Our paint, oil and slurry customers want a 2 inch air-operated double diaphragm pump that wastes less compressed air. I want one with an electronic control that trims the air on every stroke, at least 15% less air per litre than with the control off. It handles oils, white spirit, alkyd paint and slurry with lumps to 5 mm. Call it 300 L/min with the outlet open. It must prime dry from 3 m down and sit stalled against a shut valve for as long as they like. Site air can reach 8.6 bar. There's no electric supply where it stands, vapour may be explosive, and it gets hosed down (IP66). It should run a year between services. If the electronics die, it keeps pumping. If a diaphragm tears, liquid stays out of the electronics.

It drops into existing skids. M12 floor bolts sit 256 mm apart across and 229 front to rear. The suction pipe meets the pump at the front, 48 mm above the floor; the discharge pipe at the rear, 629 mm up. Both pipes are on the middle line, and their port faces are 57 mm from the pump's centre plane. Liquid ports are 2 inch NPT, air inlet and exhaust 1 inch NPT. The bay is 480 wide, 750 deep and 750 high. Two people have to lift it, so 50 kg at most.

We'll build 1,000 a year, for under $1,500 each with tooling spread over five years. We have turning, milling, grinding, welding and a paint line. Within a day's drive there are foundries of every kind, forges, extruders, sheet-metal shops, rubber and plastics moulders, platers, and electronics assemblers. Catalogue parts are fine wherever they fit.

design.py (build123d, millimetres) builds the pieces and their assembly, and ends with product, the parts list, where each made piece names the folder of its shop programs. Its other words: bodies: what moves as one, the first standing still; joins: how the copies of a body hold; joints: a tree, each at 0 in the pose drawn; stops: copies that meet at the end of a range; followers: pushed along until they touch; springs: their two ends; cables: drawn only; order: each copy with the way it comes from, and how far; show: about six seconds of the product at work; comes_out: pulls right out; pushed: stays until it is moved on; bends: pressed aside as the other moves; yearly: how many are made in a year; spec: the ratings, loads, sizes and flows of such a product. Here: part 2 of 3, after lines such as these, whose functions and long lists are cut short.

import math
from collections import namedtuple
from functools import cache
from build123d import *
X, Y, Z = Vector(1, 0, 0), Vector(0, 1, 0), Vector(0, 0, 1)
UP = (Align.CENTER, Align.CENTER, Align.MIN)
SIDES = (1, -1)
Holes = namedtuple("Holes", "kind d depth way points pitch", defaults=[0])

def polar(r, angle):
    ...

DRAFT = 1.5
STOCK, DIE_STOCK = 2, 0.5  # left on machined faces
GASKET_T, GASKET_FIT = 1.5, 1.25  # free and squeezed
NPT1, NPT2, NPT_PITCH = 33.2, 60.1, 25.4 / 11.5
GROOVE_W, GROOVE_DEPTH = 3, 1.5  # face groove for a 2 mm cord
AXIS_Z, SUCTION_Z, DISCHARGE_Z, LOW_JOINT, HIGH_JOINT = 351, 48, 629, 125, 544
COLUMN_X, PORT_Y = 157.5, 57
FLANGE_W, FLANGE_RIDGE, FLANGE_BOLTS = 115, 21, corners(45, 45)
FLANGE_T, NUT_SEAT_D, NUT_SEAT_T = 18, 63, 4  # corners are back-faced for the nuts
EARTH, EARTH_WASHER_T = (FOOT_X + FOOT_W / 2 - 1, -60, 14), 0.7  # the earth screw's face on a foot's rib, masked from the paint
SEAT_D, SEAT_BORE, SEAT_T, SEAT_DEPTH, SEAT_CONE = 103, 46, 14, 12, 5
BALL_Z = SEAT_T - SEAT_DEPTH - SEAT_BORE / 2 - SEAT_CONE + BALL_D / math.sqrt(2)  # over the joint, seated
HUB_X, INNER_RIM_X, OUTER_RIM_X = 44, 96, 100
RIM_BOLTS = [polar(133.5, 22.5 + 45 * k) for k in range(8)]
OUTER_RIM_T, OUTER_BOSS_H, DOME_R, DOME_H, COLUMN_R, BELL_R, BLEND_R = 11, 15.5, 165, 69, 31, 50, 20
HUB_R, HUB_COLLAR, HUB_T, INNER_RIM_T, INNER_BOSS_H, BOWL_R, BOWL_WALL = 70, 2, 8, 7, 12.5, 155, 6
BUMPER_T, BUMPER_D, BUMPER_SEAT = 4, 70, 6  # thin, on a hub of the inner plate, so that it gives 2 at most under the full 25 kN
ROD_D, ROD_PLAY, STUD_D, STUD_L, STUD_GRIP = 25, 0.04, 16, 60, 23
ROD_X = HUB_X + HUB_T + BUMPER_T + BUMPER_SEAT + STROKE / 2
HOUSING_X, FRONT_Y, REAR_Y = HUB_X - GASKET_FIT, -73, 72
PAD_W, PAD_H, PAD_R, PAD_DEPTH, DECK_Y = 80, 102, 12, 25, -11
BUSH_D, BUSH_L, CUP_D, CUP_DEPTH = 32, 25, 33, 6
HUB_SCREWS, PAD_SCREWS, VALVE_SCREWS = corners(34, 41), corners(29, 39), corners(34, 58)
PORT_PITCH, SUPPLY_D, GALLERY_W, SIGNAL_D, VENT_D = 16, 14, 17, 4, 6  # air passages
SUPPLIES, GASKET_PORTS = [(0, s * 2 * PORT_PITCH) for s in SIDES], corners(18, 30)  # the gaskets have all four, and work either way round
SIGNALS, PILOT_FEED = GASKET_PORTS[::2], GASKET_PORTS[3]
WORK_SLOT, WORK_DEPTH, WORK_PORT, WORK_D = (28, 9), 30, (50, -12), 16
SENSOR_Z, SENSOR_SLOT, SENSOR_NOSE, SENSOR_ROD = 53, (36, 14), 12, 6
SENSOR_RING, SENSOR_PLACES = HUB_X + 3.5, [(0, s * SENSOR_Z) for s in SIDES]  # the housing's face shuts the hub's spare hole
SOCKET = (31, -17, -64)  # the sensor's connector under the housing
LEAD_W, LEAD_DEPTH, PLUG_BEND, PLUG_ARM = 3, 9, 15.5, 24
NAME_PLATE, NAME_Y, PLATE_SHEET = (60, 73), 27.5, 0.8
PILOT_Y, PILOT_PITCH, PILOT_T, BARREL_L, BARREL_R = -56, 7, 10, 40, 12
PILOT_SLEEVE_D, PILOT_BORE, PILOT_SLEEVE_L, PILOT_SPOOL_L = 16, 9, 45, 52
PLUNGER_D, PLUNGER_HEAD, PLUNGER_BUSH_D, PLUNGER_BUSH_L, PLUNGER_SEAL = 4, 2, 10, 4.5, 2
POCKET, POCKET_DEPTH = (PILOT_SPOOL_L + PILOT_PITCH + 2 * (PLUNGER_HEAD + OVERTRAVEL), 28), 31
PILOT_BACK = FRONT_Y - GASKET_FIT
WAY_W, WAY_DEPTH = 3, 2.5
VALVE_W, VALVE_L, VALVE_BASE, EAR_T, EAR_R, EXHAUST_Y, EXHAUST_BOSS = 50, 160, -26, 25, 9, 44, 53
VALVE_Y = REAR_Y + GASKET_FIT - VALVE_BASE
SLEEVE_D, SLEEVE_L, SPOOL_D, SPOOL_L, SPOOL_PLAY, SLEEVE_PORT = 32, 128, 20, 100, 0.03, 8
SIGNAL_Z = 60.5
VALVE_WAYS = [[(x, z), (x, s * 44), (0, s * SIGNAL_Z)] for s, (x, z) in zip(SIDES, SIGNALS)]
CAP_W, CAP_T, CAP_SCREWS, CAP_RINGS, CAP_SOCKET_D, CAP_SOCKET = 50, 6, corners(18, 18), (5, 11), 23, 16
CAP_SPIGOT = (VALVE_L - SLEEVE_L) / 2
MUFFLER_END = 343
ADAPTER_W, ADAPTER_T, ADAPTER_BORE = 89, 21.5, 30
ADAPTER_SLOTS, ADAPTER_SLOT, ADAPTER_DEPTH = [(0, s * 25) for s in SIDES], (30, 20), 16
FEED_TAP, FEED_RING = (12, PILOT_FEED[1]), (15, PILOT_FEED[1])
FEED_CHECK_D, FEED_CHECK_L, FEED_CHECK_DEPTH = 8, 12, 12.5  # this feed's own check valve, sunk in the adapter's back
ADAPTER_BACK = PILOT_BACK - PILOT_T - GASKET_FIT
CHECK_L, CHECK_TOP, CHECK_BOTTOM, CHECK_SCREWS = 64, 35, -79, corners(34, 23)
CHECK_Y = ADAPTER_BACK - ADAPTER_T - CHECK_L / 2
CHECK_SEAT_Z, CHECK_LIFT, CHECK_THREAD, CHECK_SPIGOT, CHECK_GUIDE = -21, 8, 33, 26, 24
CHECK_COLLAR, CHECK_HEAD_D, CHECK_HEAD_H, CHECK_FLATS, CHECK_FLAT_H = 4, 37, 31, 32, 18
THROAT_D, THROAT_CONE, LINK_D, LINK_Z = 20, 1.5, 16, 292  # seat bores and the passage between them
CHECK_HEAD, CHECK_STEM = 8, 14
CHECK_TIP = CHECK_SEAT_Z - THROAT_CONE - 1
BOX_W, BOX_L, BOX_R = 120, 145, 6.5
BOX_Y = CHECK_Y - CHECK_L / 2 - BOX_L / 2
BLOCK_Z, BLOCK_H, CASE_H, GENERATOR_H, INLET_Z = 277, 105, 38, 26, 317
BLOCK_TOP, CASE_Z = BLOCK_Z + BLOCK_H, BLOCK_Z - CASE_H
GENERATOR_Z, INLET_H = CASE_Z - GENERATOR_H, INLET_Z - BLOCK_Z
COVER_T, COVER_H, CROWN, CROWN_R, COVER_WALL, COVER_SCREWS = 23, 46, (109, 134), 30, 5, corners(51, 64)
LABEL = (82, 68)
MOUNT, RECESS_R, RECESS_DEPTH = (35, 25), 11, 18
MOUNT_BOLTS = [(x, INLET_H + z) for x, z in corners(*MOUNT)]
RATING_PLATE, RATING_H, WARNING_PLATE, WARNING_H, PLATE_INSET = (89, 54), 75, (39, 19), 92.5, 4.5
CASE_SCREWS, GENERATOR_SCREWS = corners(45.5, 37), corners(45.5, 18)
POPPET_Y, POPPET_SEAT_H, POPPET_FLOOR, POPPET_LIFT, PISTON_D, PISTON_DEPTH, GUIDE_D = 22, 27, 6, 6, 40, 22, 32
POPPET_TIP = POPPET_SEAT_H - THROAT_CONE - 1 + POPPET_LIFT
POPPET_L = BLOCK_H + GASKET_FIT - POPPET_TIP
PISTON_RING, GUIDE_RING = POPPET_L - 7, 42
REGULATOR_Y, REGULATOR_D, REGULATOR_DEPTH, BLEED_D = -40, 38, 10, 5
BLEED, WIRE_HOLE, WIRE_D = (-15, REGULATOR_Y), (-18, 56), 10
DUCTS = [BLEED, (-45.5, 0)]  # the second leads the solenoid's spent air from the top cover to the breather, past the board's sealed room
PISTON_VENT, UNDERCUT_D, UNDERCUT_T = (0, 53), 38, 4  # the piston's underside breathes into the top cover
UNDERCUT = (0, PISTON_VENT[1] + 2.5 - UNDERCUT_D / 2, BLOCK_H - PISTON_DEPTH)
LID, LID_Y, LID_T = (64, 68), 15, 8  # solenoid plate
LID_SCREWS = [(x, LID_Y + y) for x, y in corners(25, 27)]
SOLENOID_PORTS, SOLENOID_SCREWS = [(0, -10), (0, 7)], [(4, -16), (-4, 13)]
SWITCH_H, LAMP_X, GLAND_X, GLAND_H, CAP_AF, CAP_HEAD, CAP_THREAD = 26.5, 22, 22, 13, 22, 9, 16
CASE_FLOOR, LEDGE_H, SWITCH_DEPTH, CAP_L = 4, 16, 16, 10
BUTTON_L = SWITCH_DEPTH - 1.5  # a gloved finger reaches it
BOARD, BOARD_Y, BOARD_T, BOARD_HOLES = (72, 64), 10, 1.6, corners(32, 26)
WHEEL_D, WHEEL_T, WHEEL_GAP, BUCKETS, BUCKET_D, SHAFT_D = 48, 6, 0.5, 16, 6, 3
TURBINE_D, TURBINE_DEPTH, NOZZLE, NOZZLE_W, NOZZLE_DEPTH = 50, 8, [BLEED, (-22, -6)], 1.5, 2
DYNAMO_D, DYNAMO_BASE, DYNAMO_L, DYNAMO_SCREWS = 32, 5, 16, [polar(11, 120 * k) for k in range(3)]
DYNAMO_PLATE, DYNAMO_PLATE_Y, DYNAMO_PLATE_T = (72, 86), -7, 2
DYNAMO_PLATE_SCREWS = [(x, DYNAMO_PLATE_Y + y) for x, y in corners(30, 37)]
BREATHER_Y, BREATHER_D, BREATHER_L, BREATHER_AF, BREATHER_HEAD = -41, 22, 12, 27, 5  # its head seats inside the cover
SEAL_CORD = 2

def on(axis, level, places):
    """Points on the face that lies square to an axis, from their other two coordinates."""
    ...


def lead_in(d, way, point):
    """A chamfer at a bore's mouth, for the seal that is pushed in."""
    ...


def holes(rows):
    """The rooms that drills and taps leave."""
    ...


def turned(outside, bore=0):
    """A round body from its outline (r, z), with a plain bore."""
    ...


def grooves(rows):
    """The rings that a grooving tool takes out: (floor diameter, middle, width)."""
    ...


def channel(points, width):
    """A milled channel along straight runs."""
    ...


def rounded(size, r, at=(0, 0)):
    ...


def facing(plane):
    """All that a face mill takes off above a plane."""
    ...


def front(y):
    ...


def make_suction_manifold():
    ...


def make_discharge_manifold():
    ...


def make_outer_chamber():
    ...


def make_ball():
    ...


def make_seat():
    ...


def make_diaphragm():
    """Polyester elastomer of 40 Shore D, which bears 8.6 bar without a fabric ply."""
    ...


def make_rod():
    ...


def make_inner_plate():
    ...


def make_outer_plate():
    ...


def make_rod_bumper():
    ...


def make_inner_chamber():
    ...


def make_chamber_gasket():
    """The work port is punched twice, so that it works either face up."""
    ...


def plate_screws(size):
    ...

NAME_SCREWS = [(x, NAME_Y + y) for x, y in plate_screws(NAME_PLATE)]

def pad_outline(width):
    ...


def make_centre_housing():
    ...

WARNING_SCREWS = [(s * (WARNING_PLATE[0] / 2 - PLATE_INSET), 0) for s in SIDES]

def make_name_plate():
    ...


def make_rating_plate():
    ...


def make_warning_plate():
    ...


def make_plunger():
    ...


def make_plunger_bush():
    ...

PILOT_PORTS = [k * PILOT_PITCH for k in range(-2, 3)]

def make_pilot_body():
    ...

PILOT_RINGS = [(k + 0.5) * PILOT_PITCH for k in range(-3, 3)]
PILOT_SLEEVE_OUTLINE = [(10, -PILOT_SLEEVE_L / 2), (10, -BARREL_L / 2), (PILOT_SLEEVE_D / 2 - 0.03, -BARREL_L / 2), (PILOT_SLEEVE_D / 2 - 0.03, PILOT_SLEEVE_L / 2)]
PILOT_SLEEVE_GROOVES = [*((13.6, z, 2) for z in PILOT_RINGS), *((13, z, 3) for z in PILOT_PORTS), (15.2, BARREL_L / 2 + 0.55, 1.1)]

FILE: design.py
# The ports are finer than the cord of the O-rings that cross them.
PILOT_SLEEVE_HOLES = [Holes("drill", 1, 4.5, -Vector(polar(1, a)), [(*polar(PILOT_SLEEVE_D / 2, a), z) for z in PILOT_PORTS]) for a in range(30, 360, 60)]
PILOT_MOUTH = Holes("sink", PILOT_BORE + 1.4, 0, -Z, [(0, 0, PILOT_SLEEVE_L / 2)])

def make_pilot_sleeve():
    with BuildPart() as part:
        add(turned(PILOT_SLEEVE_OUTLINE, PILOT_BORE))
        add(grooves(PILOT_SLEEVE_GROOVES), mode=Mode.SUBTRACT)
        add(holes([*PILOT_SLEEVE_HOLES, PILOT_MOUTH]), mode=Mode.SUBTRACT)
    return part.part


PILOT_LANDS = [k * 2 * PILOT_PITCH for k in (-1, 0, 1)]
PILOT_SPOOL_OUTLINE = [(PILOT_BORE / 2 - 0.55, -PILOT_SPOOL_L / 2), (PILOT_BORE / 2 - 0.05, 0.5 - PILOT_SPOOL_L / 2), (PILOT_BORE / 2 - 0.05, PILOT_SPOOL_L / 2 - 0.5), (PILOT_BORE / 2 - 0.55, PILOT_SPOOL_L / 2)]
PILOT_SPOOL_GROOVES = [*((6.5, z, 2) for z in PILOT_LANDS), *((6, s * PILOT_PITCH, 10.5) for s in SIDES)]


def make_pilot_spool():
    with BuildPart() as part:
        add(turned(PILOT_SPOOL_OUTLINE))
        add(grooves(PILOT_SPOOL_GROOVES), mode=Mode.SUBTRACT)
    return part.part


def gasket(outline, rounds, openings=()):
    with BuildPart() as part:
        with BuildSketch():
            add(outline)
            for d, places in rounds:
                with Locations(*places):
                    Circle(d / 2, mode=Mode.SUBTRACT)
            for opening in openings:
                add(opening, mode=Mode.SUBTRACT)
        extrude(amount=GASKET_T)
    return part.part


def adapter_slots():
    return [Pos(place) * SlotOverall(*ADAPTER_SLOT, rotation=90, mode=Mode.PRIVATE) for place in ADAPTER_SLOTS]


def work_slots(levels):
    return [Pos(0, k * PORT_PITCH) * SlotOverall(*WORK_SLOT, mode=Mode.PRIVATE) for k in levels]


def make_pilot_gasket():
    return gasket(pad_outline(PAD_W), [(9, PAD_SCREWS), (SUPPLY_D, SUPPLIES), (VENT_D, GASKET_PORTS)], [RectangleRounded(*POCKET, 6.5)])


def make_inlet_gasket():
    return gasket(pad_outline(PAD_W), [(9, PAD_SCREWS), (SIGNAL_D, GASKET_PORTS)], adapter_slots())


def make_valve_gasket():
    outline = RectangleRounded(2 * HOUSING_X, 2 * (VALVE_SCREWS[0][1] + EAR_R), EAR_R)
    return gasket(outline, [(9, VALVE_SCREWS), (SUPPLY_D, SUPPLIES), (VENT_D, [*GASKET_PORTS, (0, 0)])], work_slots(SIDES))


ADAPTER_HOLES = [Holes("drill", 9, ADAPTER_T, Y, on("y", -ADAPTER_T, PAD_SCREWS)), Holes("flat", 14, 9, Y, on("y", -ADAPTER_T, PAD_SCREWS)),
                 Holes("flat", ADAPTER_BORE, ADAPTER_DEPTH, Y, [(0, -ADAPTER_T, 0)]), Holes("tap", 8, 14, Y, on("y", -ADAPTER_T, CHECK_SCREWS), 1.25),
                 Holes("drill", SIGNAL_D, ADAPTER_T, Y, on("y", -ADAPTER_T, [PILOT_FEED])), Holes("ream", FEED_CHECK_D, FEED_CHECK_DEPTH, -Y, on("y", 0, [PILOT_FEED]))]


def make_adapter_plate():
    with BuildPart() as part:
        with BuildSketch(Plane.XZ):
            add(pad_outline(ADAPTER_W))
        extrude(amount=ADAPTER_T)
        with BuildSketch(Plane.XZ):
            add(adapter_slots())
        extrude(amount=ADAPTER_DEPTH, mode=Mode.SUBTRACT)
        add(holes(ADAPTER_HOLES), mode=Mode.SUBTRACT)
    return part.part


VALVE_BODY_HOLES = [
    *(Holes("ream", SLEEVE_D, VALVE_L / 2 + s * SLEEVE_L / 2 + 1, -s * Z, [(0, 0, s * VALVE_L / 2)]) for s in SIDES),
    *(lead_in(SLEEVE_D, -s * Z, (0, 0, s * VALVE_L / 2)) for s in SIDES), Holes("flat", SUPPLY_D, 6, Y, on("y", VALVE_BASE, SUPPLIES)),
    *(Holes("tap", 6, 16, -s * Z, on("z", s * VALVE_L / 2, CAP_SCREWS), 1) for s in SIDES),
    Holes("drill", 9, EAR_T + 2, Y, on("y", VALVE_BASE, VALVE_SCREWS)),
    Holes("drill", VENT_D, 12, Y, [(0, VALVE_BASE, 0)]), Holes("drill", SIGNAL_D, 12, Y, [(0, VALVE_BASE, s * SIGNAL_Z) for s in SIDES]),
    Holes("tap", NPT1, 16, -Y, [(0, EXHAUST_Y, 0)], NPT_PITCH)]
SLEEVE_PORTS = [k * PORT_PITCH for k in range(-2, 3)]  # supply, right chamber, exhaust, left chamber, supply
PORT_DEPTH, CORE_R, RELIEF_R = 20, SLEEVE_D / 2 - 1.2, SLEEVE_D / 2 + 2.3
RELIEF = [(CORE_R, -7.6), (RELIEF_R, -1.6), (RELIEF_R, 1.6), (CORE_R, 7.6)]
VALVE_SLOTS = [(WORK_SLOT[0] - 8 * (abs(k) - 1), WORK_SLOT[1], k * PORT_PITCH) for k in (-2, -1, 1, 2)]


@cache
def valve_casting():
    with BuildPart() as part:
        with BuildSketch(front(VALVE_BASE - STOCK)):
            RectangleRounded(VALVE_W + 2, VALVE_L + 2 * STOCK + 3, 3)
        extrude(amount=2 * VALVE_BASE - STOCK, taper=DRAFT)
        with BuildSketch(front(VALVE_BASE - STOCK)):
            with Locations(*[(0, s * VALVE_SCREWS[0][1]) for s in SIDES]):
                SlotCenterToCenter(2 * VALVE_SCREWS[0][0], 2 * EAR_R)
        extrude(amount=-EAR_T - STOCK, taper=2)
        fillet([e for e in part.edges(Select.NEW) if e.center().Y > VALVE_BASE], 1.5)
        with Locations(Plane((0, VALVE_BASE - STOCK, 0), X, Y)):
            Cone(EXHAUST_BOSS / 2 + 2, EXHAUST_BOSS / 2, EXHAUST_Y - VALVE_BASE + 2 * STOCK, align=UP)
    return part.part


def valve_room():
    """The cored bore; a sloped relief at each port lets the sleeve's O-rings pass uncut."""
    end = VALVE_L / 2 + 3 * STOCK
    return turned([(CORE_R, -end), *((r, level + z) for level in (-SIGNAL_Z, *SLEEVE_PORTS, SIGNAL_Z) for r, z in RELIEF), (CORE_R, end)])


def make_valve_body():
    with BuildPart() as part:
        add(valve_casting())
        add(valve_room(), mode=Mode.SUBTRACT)
        add([facing(Plane(way * at, z_dir=way)) for way, at in ((Z, VALVE_L / 2), (-Z, VALVE_L / 2), (Y, EXHAUST_Y), (-Y, -VALVE_BASE))], mode=Mode.SUBTRACT)
        with BuildSketch(front(VALVE_BASE)):
            for w, h, z in VALVE_SLOTS:
                with Locations((0, z)):
                    SlotOverall(w, h)
        extrude(amount=-PORT_DEPTH, mode=Mode.SUBTRACT)
        with BuildSketch(front(VALVE_BASE)):
            add([channel(way, WAY_W) for way in VALVE_WAYS])
        extrude(amount=-WAY_DEPTH, mode=Mode.SUBTRACT)
        with BuildSketch(front(EXHAUST_Y)):
            SlotOverall(*WORK_SLOT)
        extrude(amount=EXHAUST_Y + VALVE_BASE + PORT_DEPTH, mode=Mode.SUBTRACT)
        add(holes(VALVE_BODY_HOLES), mode=Mode.SUBTRACT)
    return part.part


SLEEVE_RINGS = [(k + 0.5) * PORT_PITCH for k in range(-3, 3)]
SLEEVE_OUTLINE = [(SLEEVE_D / 2 - 0.03, s * (0.15 - SLEEVE_L / 2)) for s in SIDES]  # it floats between the caps
SLEEVE_GROOVES = [*((28.8, z, 2.7) for z in SLEEVE_RINGS), *((26, z, SLEEVE_PORT + 1) for z in SLEEVE_PORTS), *((28, s * SIGNAL_Z, 4) for s in SIDES)]
SLEEVE_HOLES = [*(Holes("drill", SLEEVE_PORT, 8, -Vector(polar(1, a)), [(*polar(SLEEVE_D / 2, a), z) for z in SLEEVE_PORTS]) for a in range(30, 360, 60)),
                *(Holes("drill", 3, 7, -s * Y, [(0, s * SLEEVE_D / 2, t * SIGNAL_Z) for t in SIDES]) for s in SIDES)]


def make_valve_sleeve():
    with BuildPart() as part:
        add(turned(SLEEVE_OUTLINE, SPOOL_D))
        add(grooves(SLEEVE_GROOVES), mode=Mode.SUBTRACT)
        add(holes(SLEEVE_HOLES), mode=Mode.SUBTRACT)
    return part.part


SPOOL_R = (SPOOL_D - SPOOL_PLAY) / 2
SPOOL_OUTLINE = [(SPOOL_R - 0.8, -SPOOL_L / 2), (SPOOL_R, 0.8 - SPOOL_L / 2), (SPOOL_R, SPOOL_L / 2 - 0.8), (SPOOL_R - 0.8, SPOOL_L / 2)]
SPOOL_GROOVES = [(11, s * PORT_PITCH, 2 * PORT_PITCH - SLEEVE_PORT) for s in SIDES]


def make_valve_spool():
    with BuildPart() as part:
        add(turned(SPOOL_OUTLINE))
        add(grooves(SPOOL_GROOVES), mode=Mode.SUBTRACT)
    return part.part


CAP_GROOVES = [(28.8, z, 2.7) for z in CAP_RINGS]
CAP_HOLES = [Holes("drill", 6.6, CAP_T, Z, on("z", -CAP_T, CAP_SCREWS))]


def valve_cap_casting():
    with BuildPart() as part:
        with BuildSketch(Plane.XY.offset(DIE_STOCK)):
            RectangleRounded(CAP_W, CAP_W, 4)
        extrude(amount=-CAP_T - DIE_STOCK, taper=2)
        Cone(SLEEVE_D / 2 + DIE_STOCK + 0.4, SLEEVE_D / 2 + DIE_STOCK, CAP_SPIGOT + DIE_STOCK, align=UP)
        with Locations((0, 0, CAP_SPIGOT - CAP_SOCKET)):
            Cone(CAP_SOCKET_D / 2 - 0.8, CAP_SOCKET_D / 2, CAP_SOCKET + DIE_STOCK, align=UP, mode=Mode.SUBTRACT)
    return part.part


CAP_OUTLINE = [(CAP_W, 0), (SLEEVE_D / 2 - 0.04, 0), (SLEEVE_D / 2 - 0.04, CAP_SPIGOT - 1), (SLEEVE_D / 2 - 0.6, CAP_SPIGOT)]


def make_valve_cap():
    with BuildPart() as part:
        add(valve_cap_casting())
        add(turned([(CAP_W, -CAP_T), *CAP_OUTLINE]), mode=Mode.INTERSECT)
        add(grooves(CAP_GROOVES) + holes(CAP_HOLES), mode=Mode.SUBTRACT)
    return part.part


SPOOL_BUMPER_L = SLEEVE_L / 2 + CAP_SOCKET - (SPOOL_L + PORT_PITCH) / 2


def make_spool_bumper():
    r = CAP_SOCKET_D / 2
    with BuildPart() as part:
        add(turned([(r - 0.7, 0), (r + 0.1, CAP_SOCKET), (7.5, CAP_SOCKET), (7, SPOOL_BUMPER_L)]))
        add(turned([(r - 3.7, 0), (r - 4, CAP_SOCKET - 4), (4.2, CAP_SOCKET - 2), (4, SPOOL_BUMPER_L - 3)]), mode=Mode.SUBTRACT)
    return part.part


def throat(at):
    """The cone on a poppet's seat."""
    return Holes("sink", THROAT_D + 2 * THROAT_CONE, 0, -Z, [at])


CHECK_RINGS = [(-CHECK_L / 2, LINK_Z - AXIS_Z, 20), (CHECK_L / 2, 0, 34)]  # face, height, bore of the O-ring
CHECK_CAP_THREAD = Holes("tap", CHECK_THREAD, 18, -Z, [(0, 0, CHECK_TOP)], 1.5)

CHECK_BODY_HOLES = [
    Holes("flat", CHECK_THREAD - 1.5, CHECK_TOP - CHECK_SEAT_Z, -Z, [(0, 0, CHECK_TOP)]), CHECK_CAP_THREAD,
    Holes("flat", CHECK_THREAD + 5.2, GROOVE_DEPTH, -Z, [(0, 0, CHECK_TOP)]),
    Holes("flat", THROAT_D, CHECK_TOP + AXIS_Z - LINK_Z + 9, -Z, [(0, 0, CHECK_TOP)]), throat((0, 0, CHECK_SEAT_Z)),
    Holes("drill", LINK_D, CHECK_L / 2 - 2, Y, [(0, -CHECK_L / 2, LINK_Z - AXIS_Z)]), Holes("drill", 22, CHECK_L / 2 - 6, -Y, [(0, CHECK_L / 2, 0)]),
    *(Holes(kind, d, depth, -s * Y, on("y", s * CHECK_L / 2, [at])) for s in SIDES for kind, d, depth, at in (("drill", SIGNAL_D, CHECK_L / 2 + 1, PILOT_FEED), ("flat", 15, GROOVE_DEPTH, FEED_RING))),
    Holes("drill", 9, CHECK_L, Y, on("y", -CHECK_L / 2, CHECK_SCREWS)), Holes("flat", 14, 11, Y, on("y", -CHECK_L / 2, CHECK_SCREWS)),
    Holes("tap", 8, 16, Y, [(x, -CHECK_L / 2, z + BLOCK_Z - AXIS_Z) for x, z in MOUNT_BOLTS], 1.25)]


def make_check_body():
    with BuildPart() as part:
        with Locations((0, 0, CHECK_BOTTOM)):
            Box(ADAPTER_W, CHECK_L, CHECK_TOP - CHECK_BOTTOM, align=UP)
        for y, z, bore in CHECK_RINGS:
            with BuildSketch(front(y)):
                with Locations((0, z)):
                    Circle((bore + 2 + GROOVE_W) / 2)
                    Circle((bore + 2 - GROOVE_W) / 2, mode=Mode.SUBTRACT)
            extrude(amount=GROOVE_DEPTH, both=True, mode=Mode.SUBTRACT)
        add(holes(CHECK_BODY_HOLES), mode=Mode.SUBTRACT)
    return part.part


CHECK_CAP_OUTLINE = [(11, -CHECK_SPIGOT), (11, -15), (CHECK_THREAD / 2 - 1, -15), (CHECK_THREAD / 2, -14), (CHECK_THREAD / 2, 0), (21, 0), (21, CHECK_COLLAR),
                     (CHECK_HEAD_D / 2, CHECK_COLLAR), (CHECK_HEAD_D / 2, CHECK_HEAD_H - 0.5), (CHECK_HEAD_D / 2 - 0.5, CHECK_HEAD_H)]
CHECK_CAP_GROOVES = [(CHECK_THREAD - 2.4, -1.5, 3)]
CHECK_CAP_HOLES = [Holes("flat", CHECK_STEM + 1, CHECK_GUIDE, Z, [(0, 0, -CHECK_SPIGOT)])]


def make_check_cap():
    with BuildPart() as part:
        add(turned(CHECK_CAP_OUTLINE))
        add(grooves(CHECK_CAP_GROOVES) + holes(CHECK_CAP_HOLES), mode=Mode.SUBTRACT)
        with Locations(*[(s * (CHECK_FLATS / 2 + 5), 0, CHECK_HEAD_H - CHECK_FLAT_H) for s in SIDES]):
            Box(10, CHECK_HEAD_D, CHECK_FLAT_H, align=UP, mode=Mode.SUBTRACT)
    return part.part


NOSE = [(THROAT_D / 2 - 1, 0), (THROAT_D / 2 + 3, 4)]  # the 45 degree face of both poppets
CHECK_POPPET_L = CHECK_TOP - CHECK_SPIGOT + CHECK_GUIDE - CHECK_TIP - CHECK_LIFT
CHECK_POPPET_OUTLINE = [*NOSE, (NOSE[1][0], CHECK_HEAD), (CHECK_STEM / 2, CHECK_HEAD), (CHECK_STEM / 2, CHECK_POPPET_L - 1), (CHECK_STEM / 2 - 1, CHECK_POPPET_L)]


def make_check_poppet():
    return turned(CHECK_POPPET_OUTLINE)


Spring = namedtuple("Spring", "outer wire coils free fitted")
CHECK_SPRING = Spring(19, 1.2, 6, 34, CHECK_TOP - CHECK_SPIGOT - CHECK_TIP - CHECK_HEAD)
POPPET_SPRING = Spring(16, 1.6, 5, 31, POPPET_TIP - POPPET_FLOOR)


def coil(spring):
    return turned([(spring.outer / 2, 0), (spring.outer / 2, spring.fitted)], spring.outer - 2 * spring.wire)


def make_check_spring():
    return coil(CHECK_SPRING)


def make_poppet_spring():
    return coil(POPPET_SPRING)


# ---------------------------------------------------------------- control unit
def box_outline():
    return rounded((BOX_W, BOX_L), BOX_R)


def seal_line(grow=0):
    return rounded([size + 2 * grow for size in CROWN], CROWN_R + grow)


def seal_groove(z):
    with BuildPart() as part:
        with BuildSketch(Plane.XY.offset(z)):
            add(seal_line(GROOVE_W / 2))
            add(seal_line(-GROOVE_W / 2), mode=Mode.SUBTRACT)
        extrude(amount=GROOVE_DEPTH, both=True)
    return part.part


def make_perimeter_seal():
    with BuildPart() as part:
        path = seal_line().wire()
        with BuildSketch(Plane(path @ 0, z_dir=path % 0)):
            Circle(SEAL_CORD / 2)
        sweep(path=path)
    return part.part


def recess():
    """The pocket for two bolt heads, about the air inlet."""
    x, z = MOUNT
    waist = math.hypot(x, z) - RECESS_R
    touch = Vector(x, z).normalized() * waist
    with BuildSketch() as sketch:
        with BuildLine():
            Polyline((BOX_W / 2 + 12, 0), (BOX_W / 2 + 12, z + RECESS_R), (x, z + RECESS_R))
            TangentArc((x, z + RECESS_R), touch, tangent=(-1, 0))
            RadiusArc(touch, (waist, 0), waist)
            mirror(about=Plane.XZ)
        make_face()
    return sketch.sketch


FACE = -BOX_L / 2
POPPET_TOP = (0, POPPET_Y, BLOCK_H)
BLOCK_HOLES = [
    Holes("tap", NPT1, 17, Y, [(0, FACE, INLET_H)], NPT_PITCH), Holes("drill", THROAT_D, POPPET_Y - FACE - 8, Y, [(0, FACE, INLET_H)]),
    Holes("drill", 9, BOX_L / 2 + 10, Y, on("y", FACE, MOUNT_BOLTS)), Holes("drill", 9, BOX_L / 2 - 8, -Y, on("y", -FACE, MOUNT_BOLTS)),
    Holes("drill", LINK_D, -FACE - POPPET_Y - 2, -Y, [(0, -FACE, LINK_Z - BLOCK_Z)]),
    Holes("ream", GUIDE_D, BLOCK_H - POPPET_SEAT_H, -Z, [POPPET_TOP]), Holes("ream", PISTON_D, PISTON_DEPTH, -Z, [POPPET_TOP]),
    lead_in(GUIDE_D, -Z, (0, POPPET_Y, BLOCK_H - PISTON_DEPTH)), lead_in(PISTON_D, -Z, POPPET_TOP),
    Holes("flat", THROAT_D, BLOCK_H - POPPET_FLOOR, -Z, [POPPET_TOP]), throat((0, POPPET_Y, POPPET_SEAT_H)),
    Holes("drill", SIGNAL_D, PISTON_DEPTH - UNDERCUT_T + 1, -Z, [(*PISTON_VENT, BLOCK_H)]),
    Holes("drill", SIGNAL_D, -FACE - POPPET_Y - 7, -Y, [(FEED_TAP[0], -FACE, AXIS_Z + FEED_TAP[1] - BLOCK_Z)]),
    Holes("flat", REGULATOR_D, REGULATOR_DEPTH, -Z, [(0, REGULATOR_Y, BLOCK_H)]), Holes("tap", 12, 12, -Z, [(0, REGULATOR_Y, BLOCK_H - REGULATOR_DEPTH)], 1.5),
    Holes("drill", BLEED_D, BLOCK_H - INLET_H - 8, -Z, on("z", BLOCK_H, [(0, REGULATOR_Y), SOLENOID_PORTS[0], BLEED])), Holes("drill", BLEED_D, INLET_H + 10, Z, [(*BLEED, 0)]),
    *(Holes("drill", d, BLOCK_H / 2 + 1, way, [(*at, z)]) for d, at in ((WIRE_D, WIRE_HOLE), (BLEED_D, DUCTS[1])) for way, z in ((Z, 0), (-Z, BLOCK_H))),
    Holes("tap", 6, 13, -Z, on("z", BLOCK_H, COVER_SCREWS + LID_SCREWS), 1), Holes("tap", 6, 14, Z, on("z", 0, CASE_SCREWS), 1),
    Holes("tap", 3, 6.5, -X, [(BOX_W / 2, y, RATING_H + z) for y, z in plate_screws(RATING_PLATE)], 0.5),
    Holes("tap", 3, 6.5, Y, [(x, FACE, WARNING_H) for x, _ in WARNING_SCREWS], 0.5)]


def make_poppet_block():
    with BuildPart() as part:
        extrude(box_outline(), BLOCK_H)
        with BuildSketch(front(FACE)):
            with Locations((0, INLET_H)):
                add(recess())
            mirror(about=Plane.YZ)
        extrude(amount=-RECESS_DEPTH, mode=Mode.SUBTRACT)
        add(holes(BLOCK_HOLES), mode=Mode.SUBTRACT)
        with BuildSketch(Plane.XY.offset(UNDERCUT[2])):
            add(channel([(0, POPPET_Y), UNDERCUT[:2]], UNDERCUT_D))
        extrude(amount=UNDERCUT_T, mode=Mode.SUBTRACT)
    return part.part


POPPET_OUTLINE = [(6, -4), (6, 0), *NOSE, (NOSE[1][0], 8), (NOSE[1][0], GUIDE_RING - 8), (GUIDE_D / 2 - 0.1, GUIDE_RING - 6), (GUIDE_D / 2 - 0.1, POPPET_L - 12),
                  (PISTON_D / 2 - 0.1, POPPET_L - 12), (PISTON_D / 2 - 0.1, POPPET_L - 2), (6, POPPET_L - 2), (6, POPPET_L)]
POPPET_GROOVES = [(14, 18, 20), (GUIDE_D - 3.3, GUIDE_RING, 2.7), (PISTON_D - 3.3, PISTON_RING, 2.7)]


def make_poppet():
    with BuildPart() as part:
        add(turned(POPPET_OUTLINE))
        add(grooves(POPPET_GROOVES), mode=Mode.SUBTRACT)
    return part.part


def lid_outline():
    return rounded(LID, 6, (0, LID_Y))


LID_HOLES = [Holes("drill", 6.6, LID_T, -Z, on("z", LID_T, LID_SCREWS)), Holes("drill", 3, LID_T, -Z, on("z", LID_T, SOLENOID_PORTS)),
             Holes("tap", 2.5, 5, -Z, on("z", LID_T, SOLENOID_SCREWS), 0.45)]


def make_solenoid_plate():
    with BuildPart() as part:
        extrude(lid_outline(), LID_T)
        add(holes(LID_HOLES), mode=Mode.SUBTRACT)
    return part.part


def make_plate_gasket():
    return gasket(lid_outline(), [(6.6, LID_SCREWS), (BLEED_D, SOLENOID_PORTS[:1]), (PISTON_D + 2, [(0, POPPET_Y)])])


BREATHER_BOSS = (0, BREATHER_Y, COVER_H - BREATHER_L - 1)  # as cast, with stock for the head's seat


def cover_casting(breather):
    with BuildPart() as part:
        with BuildSketch(Plane.XY.offset(-1)):
            add(box_outline())
        extrude(amount=COVER_T + 1, taper=1)
        with BuildSketch(Plane.XY.offset(COVER_T)):
            add(seal_line())
        extrude(amount=COVER_H - COVER_T, taper=DRAFT)
        fillet(part.edges().group_by(Axis.Z)[-1], 5)
        fillet(part.faces().filter_by(Plane.XY).sort_by(Axis.Z)[1].inner_wires()[0].edges(), 1.5)
        with BuildPart(mode=Mode.SUBTRACT) as hollow:
            with BuildSketch(Plane.XY.offset(-1)):
                add(seal_line(-COVER_WALL + 0.5))
            extrude(amount=COVER_H - COVER_WALL + 1, taper=DRAFT)
            fillet(hollow.edges().group_by(Axis.Z)[-1], 3)
        if breather:
            with Locations(BREATHER_BOSS):
                Cone(BREATHER_D / 2 + 4, BREATHER_D / 2 + 4.5, BREATHER_L - 1, align=UP)
                Cone(BREATHER_D / 2 - 1.5, BREATHER_D / 2 - 2, BREATHER_L - 2, align=UP, mode=Mode.SUBTRACT)
        else:
            with BuildSketch(Plane.XY.offset(COVER_H)):
                RectangleRounded(*LABEL, 5)
            extrude(amount=-0.5, taper=20, mode=Mode.SUBTRACT)
    return part.part


COVER_HOLES = [Holes("drill", 6.6, COVER_T, Z, on("z", 0, COVER_SCREWS))]
BREATHER_HOLES = [Holes("flat", BREATHER_AF + 5, 1, Z, [BREATHER_BOSS]), Holes("tap", BREATHER_D, BREATHER_L + 3, Z, [(0, BREATHER_Y, COVER_H - BREATHER_L)], 1.5)]


def cover(breather):
    with BuildPart() as part:
        add(cover_casting(breather))
        split(bisect_by=Plane.XY)
        add([seal_groove(0), *holes(COVER_HOLES + breather * BREATHER_HOLES)], mode=Mode.SUBTRACT)
    return part.part


def make_top_cover():
    return cover(False)


def make_bottom_cover():
    return cover(True)


def case_pocket(ledges):
    """The room for board, switch and lamp; above the board two ledges stand in it."""
    with BuildSketch() as sketch:
        Polygon((-7, -46), (38, -46), (38, 62), (-38, 62), (-38, -26), (-7, -26), align=None)
        if ledges:
            with Locations((38, BOARD_Y), (-38, BOARD_Y - 4)):
                Rectangle(22, BOARD[1] + 8, mode=Mode.SUBTRACT)
        fillet(sketch.vertices(), 5.4)
    return sketch.sketch


BOARD_SCREWS = [(x, BOARD_Y + y) for x, y in BOARD_HOLES]
SWITCH_CAP_THREAD = Holes("tap", CAP_THREAD, SWITCH_DEPTH - 3.75, Y, [(0, FACE, SWITCH_H)], 1.5)
CASE_HOLES = [
    Holes("drill", 6.6, CASE_H, Z, on("z", 0, CASE_SCREWS)), Holes("flat", 11, 25, Z, on("z", 0, CASE_SCREWS)), Holes("tap", 6, 13, Z, on("z", 0, GENERATOR_SCREWS), 1),
    Holes("tap", 3, 8, Z, on("z", LEDGE_H, BOARD_SCREWS), 0.5), Holes("drill", BLEED_D, CASE_H, Z, on("z", 0, DUCTS)), Holes("drill", WIRE_D, CASE_FLOOR + 1, -Z, [(*WIRE_HOLE, CASE_H)]),
    *(Holes("flat", 11, GROOVE_DEPTH, way, on("z", z, DUCTS)) for way, z in ((Z, 0), (-Z, CASE_H))),
    Holes("flat", CAP_THREAD - 1.5, SWITCH_DEPTH, Y, [(0, FACE, SWITCH_H)]), SWITCH_CAP_THREAD,
    Holes("flat", CAP_THREAD + 3.6, 1.2, Y, [(0, FACE, SWITCH_H)]), Holes("tap", 10, 29, Y, [(0, FACE, SWITCH_H)], 1),
    Holes("tap", 12, 29, Y, [(LAMP_X, FACE, SWITCH_H)], 1), Holes("tap", 16, 14, -Y, [(GLAND_X, -FACE, GLAND_H)], 1.5)]


def make_control_case():
    with BuildPart() as part:
        extrude(box_outline(), CASE_H)
        extrude(case_pocket(False), LEDGE_H, dir=Z, mode=Mode.SUBTRACT)
        extrude(case_pocket(True), CASE_H - CASE_FLOOR, dir=Z, mode=Mode.SUBTRACT)
        add([seal_groove(0), seal_groove(CASE_H), *holes(CASE_HOLES)], mode=Mode.SUBTRACT)
    return part.part


def make_board():
    with BuildPart() as part:
        with BuildSketch():
            RectangleRounded(*BOARD, 4)
            with Locations(*BOARD_HOLES):
                Circle(1.6, mode=Mode.SUBTRACT)
        extrude(amount=BOARD_T)
    return part.part


SWITCH_CAP_OUTLINE = [(CAP_THREAD / 2 - 1, -CAP_L), (CAP_THREAD / 2, 1 - CAP_L), (CAP_THREAD / 2, 0), (CAP_AF, 0), (CAP_AF, 1), (13, CAP_HEAD - 1.2), (CAP_AF / 2 - 0.1, CAP_HEAD)]
SWITCH_CAP_GROOVES = [(CAP_THREAD - 2.2, -1.25, 2.5)]
SWITCH_CAP_HOLES = [Holes("flat", 8, CAP_L, Z, [(0, 0, -CAP_L)])]


def make_switch_cap():
    with BuildPart() as part:
        with BuildSketch(Plane.XY.offset(-CAP_L)):
            RegularPolygon(CAP_AF / 2, 6, major_radius=False)
        extrude(amount=CAP_HEAD + CAP_L)
        add(turned(SWITCH_CAP_OUTLINE), mode=Mode.INTERSECT)
        add(grooves(SWITCH_CAP_GROOVES) + holes(SWITCH_CAP_HOLES), mode=Mode.SUBTRACT)
    return part.part


GENERATOR_HOLES = [
    Holes("drill", 6.6, GENERATOR_H, Z, on("z", 0, GENERATOR_SCREWS)), Holes("flat", 11, 12, Z, on("z", 0, GENERATOR_SCREWS)), Holes("tap", 6, 13, Z, on("z", 0, COVER_SCREWS), 1),
    Holes("tap", 4, 10, Z, on("z", 0, DYNAMO_PLATE_SCREWS), 0.7), Holes("drill", BLEED_D, GENERATOR_H, Z, on("z", 0, DUCTS)), Holes("drill", WIRE_D, GENERATOR_H, Z, [(*WIRE_HOLE, 0)])]


def make_generator_case():
    with BuildPart() as part:
        extrude(box_outline(), GENERATOR_H)
        Cylinder(TURBINE_D / 2, TURBINE_DEPTH, align=UP, mode=Mode.SUBTRACT)
        extrude(channel(NOZZLE, NOZZLE_W), NOZZLE_DEPTH, dir=Z, mode=Mode.SUBTRACT)
        add(holes(GENERATOR_HOLES), mode=Mode.SUBTRACT)
    return part.part


def make_dynamo_plate():
    with BuildPart() as part:
        with BuildSketch():
            with Locations((0, DYNAMO_PLATE_Y)):
                RectangleRounded(*DYNAMO_PLATE, 6)
            for d, places in ((8.2, [(0, 0)]), (3.4, DYNAMO_SCREWS), (4.5, DYNAMO_PLATE_SCREWS), (7, [polar(21, a) for a in (0, 30, 60)])):
                with Locations(*places):
                    Circle(d / 2, mode=Mode.SUBTRACT)
        extrude(amount=DYNAMO_PLATE_T)
    return part.part


WHEEL_RELIEF = (7, 15, 2)  # clears the dynamo's screw heads: radii and depth
WHEEL_HOLES = [Holes("drill", BUCKET_D, WHEEL_T, Z, [(*polar(WHEEL_D / 2 - 1, 360 / BUCKETS * k), 0) for k in range(BUCKETS)]), Holes("ream", SHAFT_D, WHEEL_T, Z, [(0, 0, 0)]),
               Holes("drill", BUCKET_D, WHEEL_T, Z, on("z", 0, DYNAMO_SCREWS))]  # the dynamo's screws come out through these


def make_turbine_wheel():
    inner, outer, depth = WHEEL_RELIEF
    with BuildPart() as part:
        Cylinder(WHEEL_D / 2, WHEEL_T, align=UP)
        add([turned([(outer, 0), (outer, depth)], 2 * inner), *holes(WHEEL_HOLES)], mode=Mode.SUBTRACT)
    return part.part


# ---------------------------------------------------------------- bought parts
def hexagon(af, height):
    with BuildPart() as part:
        with BuildSketch():
            RegularPolygon(af / 2, 6, major_radius=False)
        extrude(amount=height)
        edge = 0.06 * af
        add(turned([(af / 2, 0), (0.6 * af, edge), (0.6 * af, height - edge), (af / 2, height)]), mode=Mode.INTERSECT)
    return part.part


def shank(d, length):
    return turned([(0.44 * d, -length), (d / 2, 0.06 * d - length), (d / 2, 0)])


def make_hex_bolt(d, length):
    af, head = {6: (10, 4), 8: (13, 5.3), 10: (16, 6.4)}[d]
    with BuildPart() as part:
        add([hexagon(af, head), shank(d, length)])
    return part.part


def make_nut():
    with BuildPart() as part:
        add(hexagon(16, 8.4))
        Hole(5)
    return part.part


def make_screw(d, length, style="socket"):
    head, key = {"socket": ([({2.5: 2.25, 4: 3.5, 6: 5, 8: 6.5}.get(d), z) for z in (0, d)], 0.78 * d),
                 "button": ([(2.85, 0), (2.85, 0.3), (2.2, 1.1), (1.2, 1.65)], 2), "countersunk": ([(5, -6.2), (11.2, 0)], 6)}[style]
    with BuildPart() as part:
        add([turned(head), shank(d, length)])
        with BuildSketch(Plane.XY.offset(head[-1][1])):
            RegularPolygon(key / 2, 6, major_radius=False)
        extrude(amount=-0.4 * d, mode=Mode.SUBTRACT)
    return part.part


def make_ring(bore, outside, height):
    return turned([(outside / 2, 0), (outside / 2, height)], bore)


def make_lock_washer():
    with BuildPart() as part:
        add(make_ring(10.2, 18.1, 2.2))
        with Locations(Location((7, 0, 1.1), (30, 0, 0))):
            Box(8, 0.5, 8, mode=Mode.SUBTRACT)
    return part.part


def make_o_ring(bore, cord):
    with BuildPart() as part:
        Torus((bore + cord) / 2, cord / 2)
    return part.part


def make_u_cup():
    with BuildPart() as part:
        with BuildSketch(Plane.XZ):
            Polygon((12.7, 0), (16.3, 0), (16.9, 4.1), (16, 5), (14.5, 2.7), (13, 5), (12.1, 4.1), align=None)
        revolve(axis=Axis.Z)
    return part.part


def make_circlip():
    with BuildPart() as part:
        with BuildSketch():
            with Locations((0, 0.4)):
                Circle(9.4)
            with Locations((0, -9)):
                RectangleRounded(10, 4.4, 1)
            Circle(7.6, mode=Mode.SUBTRACT)
            Rectangle(3.3, 12, align=(Align.CENTER, Align.MAX), mode=Mode.SUBTRACT)
        extrude(amount=1)
    return part.part


MUFFLER_L = MUFFLER_END - VALVE_Y - EXHAUST_Y


def make_muffler():
    end = MUFFLER_L
    with BuildPart() as part:
        with BuildSketch(Plane.XZ) as section:
            Polygon((13, -13), (NPT1 / 2, -13), (NPT1 / 2, 21), (40, 21), (40, 33), (49.5, 33), (49.5, 44), (45, 44), (45, end - 20), (49.5, end - 20), (49.5, end - 8), (41, end - 8),
                    (41, end), (0, end), (0, end - 9), (44, end - 9), (44, 34), (13, 34), align=None)
            fillet([v for v in section.vertices() if (v.X, v.Y) in ((40, 21), (41, end))], 7)
            fillet([v for v in section.vertices() if v.X > 49], 1.5)
        revolve(axis=Axis.Z)
        with Locations((0, 0, 9)):
            add(hexagon(35, 12) - Cylinder(13, 40, mode=Mode.PRIVATE))
        with Locations((0, 0, end)), PolarLocations(24, 12):
            Cylinder(4, 20, mode=Mode.SUBTRACT)
    return part.part

def make_sensor_body():
    with BuildPart() as part:
        with BuildSketch():
            SlotOverall(SENSOR_SLOT[0] - 0.4, SENSOR_SLOT[1] - 0.4)
        extrude(amount=HOUSING_X, both=True)
        Cylinder(SENSOR_NOSE / 2 - 0.05, 2 * (HUB_X + HUB_T - 2))
        add(grooves([(SENSOR_NOSE - 2.4, s * SENSOR_RING, 2) for s in SIDES]), mode=Mode.SUBTRACT)
        Hole(SENSOR_ROD / 2)
    return part.part


def make_sensor_rod():
    return turned([(SENSOR_ROD / 2 - 0.02, s * (0.25 - ROD_X)) for s in SIDES])


def make_feed_check():
    """A press-in cartridge, drawn shut."""
    r, end = FEED_CHECK_D / 2 + 0.025, FEED_CHECK_L
    return turned([(0, 3), (1.5, 3), (1.5, 0), (r, 0), (r, end), (1.5, end), (1.5, end - 3), (0, end - 3)])


def make_gland(d, af, height, cable):
    dome = 0.56 * af
    with BuildPart() as part:
        add([turned([(d / 2, -8), (d / 2, 0), (0.4 * af, 0), (0.4 * af, 5.5), (dome, 5.5), (dome, height - 6), (0.4 * af, height)]), hexagon(af, 3.5)])
        Hole(cable / 2)
    return part.part


def make_socket():
    """M8 A panel socket, IEC 61076-2-104."""
    return turned([(2.3, -15), (2.3, -12), (5, -12), (5, 0), (6.5, 0), (6.5, 3), (4, 3), (4, -4)])


def make_plug():
    """M8 A angled plug, IEC 61076-2-104, screwed home on the socket's face."""
    with BuildPart() as part:
        add(turned([(4, -3.5), (4, 3), (5, 3), (5, 7.5), (6.25, 7.5), (6.25, PLUG_BEND + 6.25)]))
        with Locations(Plane((0, 0, PLUG_BEND), z_dir=Y)):
            Cylinder(6, PLUG_ARM, align=UP)
        with Locations(Plane((0, PLUG_ARM, PLUG_BEND), z_dir=-Y)):
            Cylinder(2.5, 12, align=UP, mode=Mode.SUBTRACT)
    return part.part


def make_solenoid():
    with BuildPart() as part:
        with Locations((0, -1.5)):
            Box(13, 37, 14, align=UP)
        with Locations((0, 28, 1)):
            Box(13, 22, 19, align=UP)
        with Locations(*SOLENOID_SCREWS):
            Hole(1.35)
        with Locations(*SOLENOID_PORTS):
            Cylinder(1.5, 8, align=UP, mode=Mode.SUBTRACT)
    return part.part


def make_regulator():
    r = REGULATOR_D / 2
    with BuildPart() as part:
        add(turned([(6, -9), (6, 0), (10, 0), (10, 2), (r - 0.05, 2), (r - 0.05, 30), (9, 32), (9, 44)]))
        with Locations((0, 0, -9)):
            Cylinder(2.5, 15, align=UP, mode=Mode.SUBTRACT)
        with Locations((0, 0, 5)):
            Box(32, 3, 3, mode=Mode.SUBTRACT)
        with Locations((-14.5, 0, 2)):
            Cylinder(1.5, 4, align=UP, mode=Mode.SUBTRACT)
    return part.part


def make_dynamo():
    with BuildPart() as part:
        add(turned([(DYNAMO_D / 2, -DYNAMO_BASE), (DYNAMO_D / 2, 0), (4, 0), (4, 1.5)], SHAFT_D + 0.06))
        with Locations(*DYNAMO_SCREWS):
            Hole(1.5)
    return part.part


def make_dynamo_shaft():
    """With its magnet bell; the wheel is pressed on until it is flush with the shaft's end."""
    r, knurl, bell, end = SHAFT_D / 2, SHAFT_D / 2 + 0.02, -DYNAMO_BASE - 0.5, DYNAMO_PLATE_T + WHEEL_GAP + WHEEL_T
    return turned([(DYNAMO_D / 2, -DYNAMO_L), (DYNAMO_D / 2, bell), (r, bell), (r, end - 5), (knurl, end - 5), (knurl, end)])


def make_breather():
    with BuildPart() as part:
        Cylinder(BREATHER_D / 2, BREATHER_L, align=UP)
        with Locations((0, 0, -BREATHER_HEAD)):
            add(hexagon(BREATHER_AF, BREATHER_HEAD))
        with HexLocations(2, 3, 3):
            Hole(1.25)
    return part.part


def make_switch():
    with BuildPart() as part:
        add(turned([(5, -16), (5, 0), (6.5, 0), (6.5, 2)]))
        Cylinder(3.05, 8, mode=Mode.SUBTRACT)
        with Locations((0, 0, 2)):
            Box(14, 1.5, 2.4, mode=Mode.SUBTRACT)  # for a forked driver
        with Locations(*[(s * 2, 0, -18) for s in SIDES]):
            Box(0.5, 2, 4)
    return part.part


def make_switch_button():
    return turned([(3, -2), (3, BUTTON_L - 1), (2, BUTTON_L)])


def make_lamp():
    with BuildPart() as part:
        add(turned([(6, -22), (6, 0), (8.5, 0), (8.5, 1), (7.5, 2), (5.5, 2), (4.5, 0.8), (3, 0.8), (2, 2), (0, 2.5)]))
    return part.part


if __name__ == "__main__":
    centre = Pos(0, 0, AXIS_Z)
    along_x = Plane.YZ.location
    chambers = [centre * Rot(0, turn, 0) * along_x for turn in (0, 180)]  # right, left
    outers = [centre * Rot(0, 0, turn) * along_x * Pos(0, 0, OUTER_RIM_X) for turn in (0, 180)]
    joints = [Pos(s * COLUMN_X, 0, z) for z in (LOW_JOINT, HIGH_JOINT) for s in SIDES]
    stacks = [joint * Rot(flip, 0, 0) for joint, flip in zip(joints, (180, 180, 0, 0))]  # bolt heads lie on the manifolds
    forward, rearward = Plane.XZ.location, Plane((0, 0, 0), X, Y).location
    pilot, valve, check = centre * Pos(0, PILOT_Y) * along_x, centre * Pos(0, VALVE_Y), centre * Pos(0, CHECK_Y)
    caps = [valve * Rot(flip, 0, 0) * Pos(0, 0, -VALVE_L / 2) for flip in (0, 180)]
    block, case, generator = (Pos(0, BOX_Y, z) for z in (BLOCK_Z, CASE_Z, GENERATOR_Z))
    covers = [Pos(0, BOX_Y, BLOCK_TOP), generator * Rot(0, 180, 0)]
    lid, poppet = block * Pos(0, 0, BLOCK_H + GASKET_FIT), block * Pos(0, POPPET_Y, POPPET_TIP)
    rating, warning = block * Pos(BOX_W / 2, 0, RATING_H) * along_x, block * Pos(0, FACE, WARNING_H) * forward
    switch, down = case * Pos(0, FACE, SWITCH_H) * forward, Rot(180, 0, 0)
    squeezed, sunk = Pos(0, 0, (GASKET_FIT - GASKET_T) / 2), GROOVE_DEPTH / 2

    ball, seat, outer_chamber, inner_chamber, diaphragm = make_ball(), make_seat(), make_outer_chamber(), make_inner_chamber(), make_diaphragm()
    nut, ring_28, plate_screw, cover_seal = make_nut(), make_o_ring(28, 2), make_screw(3, 6, "button"), make_perimeter_seal()

    def lay(piece, frames, places=((0, 0),), z=0, turn=Location()):
        return [frame * Pos(*place, z) * turn * piece for frame in frames for place in places]

    assembly = Compound(children=[
        Pos(0, 0, SUCTION_Z) * make_suction_manifold(),  # Suction manifold-1
        Pos(EARTH) * along_x * make_ring(6.4, 11, EARTH_WASHER_T),  # Earth washer-1
        Pos(EARTH) * along_x * Pos(0, 0, EARTH_WASHER_T) * make_hex_bolt(6, 10),  # Earth screw-1
        Pos(0, 0, DISCHARGE_Z) * make_discharge_manifold(),  # Discharge manifold-1
        *lay(outer_chamber, outers),  # Outer chamber
        *lay(seat, joints, z=-SEAT_DEPTH),  # Ball seat
        *lay(ball, joints, z=BALL_Z),  # Check ball
        *lay(make_hex_bolt(10, 55), stacks, FLANGE_BOLTS, FLANGE_T),  # Manifold bolt
        *lay(make_lock_washer(), stacks, FLANGE_BOLTS, -FLANGE_T, down),  # Lock washer
        *lay(nut, stacks, FLANGE_BOLTS, -FLANGE_T - 2.2, down),  # Manifold nut
        *lay(make_hex_bolt(10, 50), outers, RIM_BOLTS, OUTER_BOSS_H),  # Chamber bolt
        *lay(nut, outers, RIM_BOLTS, INNER_RIM_X - INNER_BOSS_H - OUTER_RIM_X, down),  # Chamber nut
        *lay(diaphragm, chambers, z=(INNER_RIM_X + OUTER_RIM_X) / 2),  # Diaphragm
        *lay(make_outer_plate(), chambers, z=OUTER_RIM_X),  # Outer plate
        *lay(turned([(STUD_D / 2, -STUD_L), (STUD_D / 2, 0)]), chambers, z=OUTER_RIM_X + STUD_GRIP),  # Stud
        *lay(make_inner_plate(), chambers, z=ROD_X),  # Inner plate
        *lay(make_rod_bumper(), chambers, z=ROD_X - BUMPER_SEAT - BUMPER_T),  # Rod bumper
        chambers[0] * make_rod(),  # Rod-1
        *lay(inner_chamber, chambers, z=HUB_X),  # Inner chamber
        *lay(make_chamber_gasket(), chambers, z=HOUSING_X, turn=squeezed),  # Chamber gasket
        *lay(make_screw(10, 30, "countersunk"), chambers, HUB_SCREWS, HUB_X + HUB_T),  # Hub screw
        centre * make_centre_housing(),  # Centre housing-1
        *lay(make_ring(ROD_D, BUSH_D + 0.05, BUSH_L), chambers, z=HOUSING_X - CUP_DEPTH - BUSH_L),  # Rod bush
        *lay(make_u_cup(), chambers, z=HOUSING_X - CUP_DEPTH),  # U-cup
        chambers[0] * Pos(0, SENSOR_Z) * make_sensor_body(),  # Sensor body-1
        chambers[0] * Pos(0, SENSOR_Z) * make_sensor_rod(),  # Sensor rod-1
        *[chambers[0] * Pos(0, SENSOR_Z, s * SENSOR_RING) * make_o_ring(9.5, 1.5) for s in SIDES],  # Sensor O-ring
        centre * Pos(SOCKET) * down * make_socket(),  # Sensor socket-1
        centre * Pos(SOCKET) * down * make_plug(),  # Sensor plug-1
        centre * Pos(0, NAME_Y, HUB_R) * make_name_plate(),  # Name plate-1
        *lay(plate_screw, [centre], NAME_SCREWS, HUB_R + PLATE_SHEET),  # Plate screw
        *[frame * Pos(PILOT_Y, 0, (PILOT_SPOOL_L - s * PILOT_PITCH) / 2) * make_plunger() for frame, s in zip(chambers, SIDES)],  # Plunger
        *lay(make_plunger_bush(), chambers, [(PILOT_Y, 0)], HOUSING_X - PLUNGER_BUSH_L),  # Plunger bush
        *lay(make_o_ring(3.8, 1.5), chambers, [(PILOT_Y, 0)], HOUSING_X - PLUNGER_BUSH_L - PLUNGER_SEAL / 2),  # Plunger O-ring
        centre * Pos(0, FRONT_Y) * forward * squeezed * make_pilot_gasket(),  # Pilot gasket-1
        centre * Pos(0, PILOT_BACK) * make_pilot_body(),  # Pilot body-1
        pilot * Rot(0, 0, 90) * make_pilot_sleeve(),  # Pilot sleeve-1
        *[pilot * Pos(0, 0, z) * make_o_ring(13, 1.5) for z in PILOT_RINGS],  # Pilot sleeve O-ring
        pilot * Pos(0, 0, BARREL_L / 2 + 0.05) * make_circlip(),  # Circlip-1
        pilot * Pos(0, 0, -PILOT_PITCH / 2) * make_pilot_spool(),  # Pilot spool-1
        *[pilot * Pos(0, 0, z - PILOT_PITCH / 2) * make_o_ring(6.5, 1.5) for z in PILOT_LANDS],  # Pilot spool O-ring
        centre * Pos(0, PILOT_BACK - PILOT_T) * forward * squeezed * make_inlet_gasket(),  # Inlet gasket-1
        centre * Pos(0, ADAPTER_BACK) * make_adapter_plate(),  # Adapter plate-1
        centre * Pos(PILOT_FEED[0], ADAPTER_BACK - FEED_CHECK_DEPTH, PILOT_FEED[1]) * rearward * make_feed_check(),  # Feed check-1
        *lay(make_screw(8, 45), [centre * forward], PAD_SCREWS, ADAPTER_T - 9 - ADAPTER_BACK),  # Adapter screw
        centre * Pos(0, REAR_Y + GASKET_FIT) * forward * squeezed * make_valve_gasket(),  # Valve gasket-1
        valve * make_valve_body(),  # Valve body-1
        valve * make_valve_sleeve(),  # Valve sleeve-1
        *[valve * Pos(0, 0, z) * ring_28 for z in SLEEVE_RINGS],  # Valve O-ring
        valve * Pos(0, 0, -PORT_PITCH / 2) * make_valve_spool(),  # Valve spool-1
        *lay(make_valve_cap(), caps),  # Valve cap
        *[cap * Pos(0, 0, z) * ring_28 for cap in caps for z in CAP_RINGS],  # Valve O-ring
        *lay(make_spool_bumper(), caps, z=CAP_SPIGOT - CAP_SOCKET),  # Spool bumper
        *lay(make_hex_bolt(6, 20), caps, CAP_SCREWS, -CAP_T, down),  # Cap bolt
        *lay(make_screw(8, 45), [valve * rearward], VALVE_SCREWS, VALVE_BASE + EAR_T),  # Valve screw
        valve * Pos(0, EXHAUST_Y) * rearward * make_muffler(),  # Muffler-1
        check * make_check_body(),  # Check body-1
        check * Pos(0, 0, CHECK_TIP) * make_check_poppet(),  # Check poppet-1
        check * Pos(0, 0, CHECK_TIP + CHECK_HEAD) * make_check_spring(),  # Check spring-1
        check * Pos(0, 0, CHECK_TOP) * make_check_cap(),  # Check cap-1
        check * Pos(0, 0, CHECK_TOP - sunk) * make_o_ring(34, 2),  # Check cap O-ring-1
        check * Pos(0, sunk - CHECK_L / 2, LINK_Z - AXIS_Z) * forward * make_o_ring(20, 2),  # Link O-ring-1
        check * Pos(0, CHECK_L / 2 - sunk) * forward * make_o_ring(34, 2),  # Adapter O-ring-1
        *[check * Pos(FEED_RING[0], s * (CHECK_L / 2 - sunk), FEED_RING[1]) * forward * make_o_ring(10, 2) for s in SIDES],  # Feed O-ring
        *lay(make_screw(8, 65), [check * forward], CHECK_SCREWS, CHECK_L / 2 - 11),  # Check screw
        block * make_poppet_block(),  # Poppet block-1
        *lay(make_hex_bolt(8, 140), [block * forward], MOUNT_BOLTS, BOX_L / 2 - RECESS_DEPTH),  # Unit bolt
        rating * make_rating_plate(),  # Rating plate-1
        warning * make_warning_plate(),  # Warning plate-1
        *lay(plate_screw, [rating], plate_screws(RATING_PLATE), PLATE_SHEET),  # Plate screw
        *lay(plate_screw, [warning], WARNING_SCREWS, PLATE_SHEET),  # Plate screw
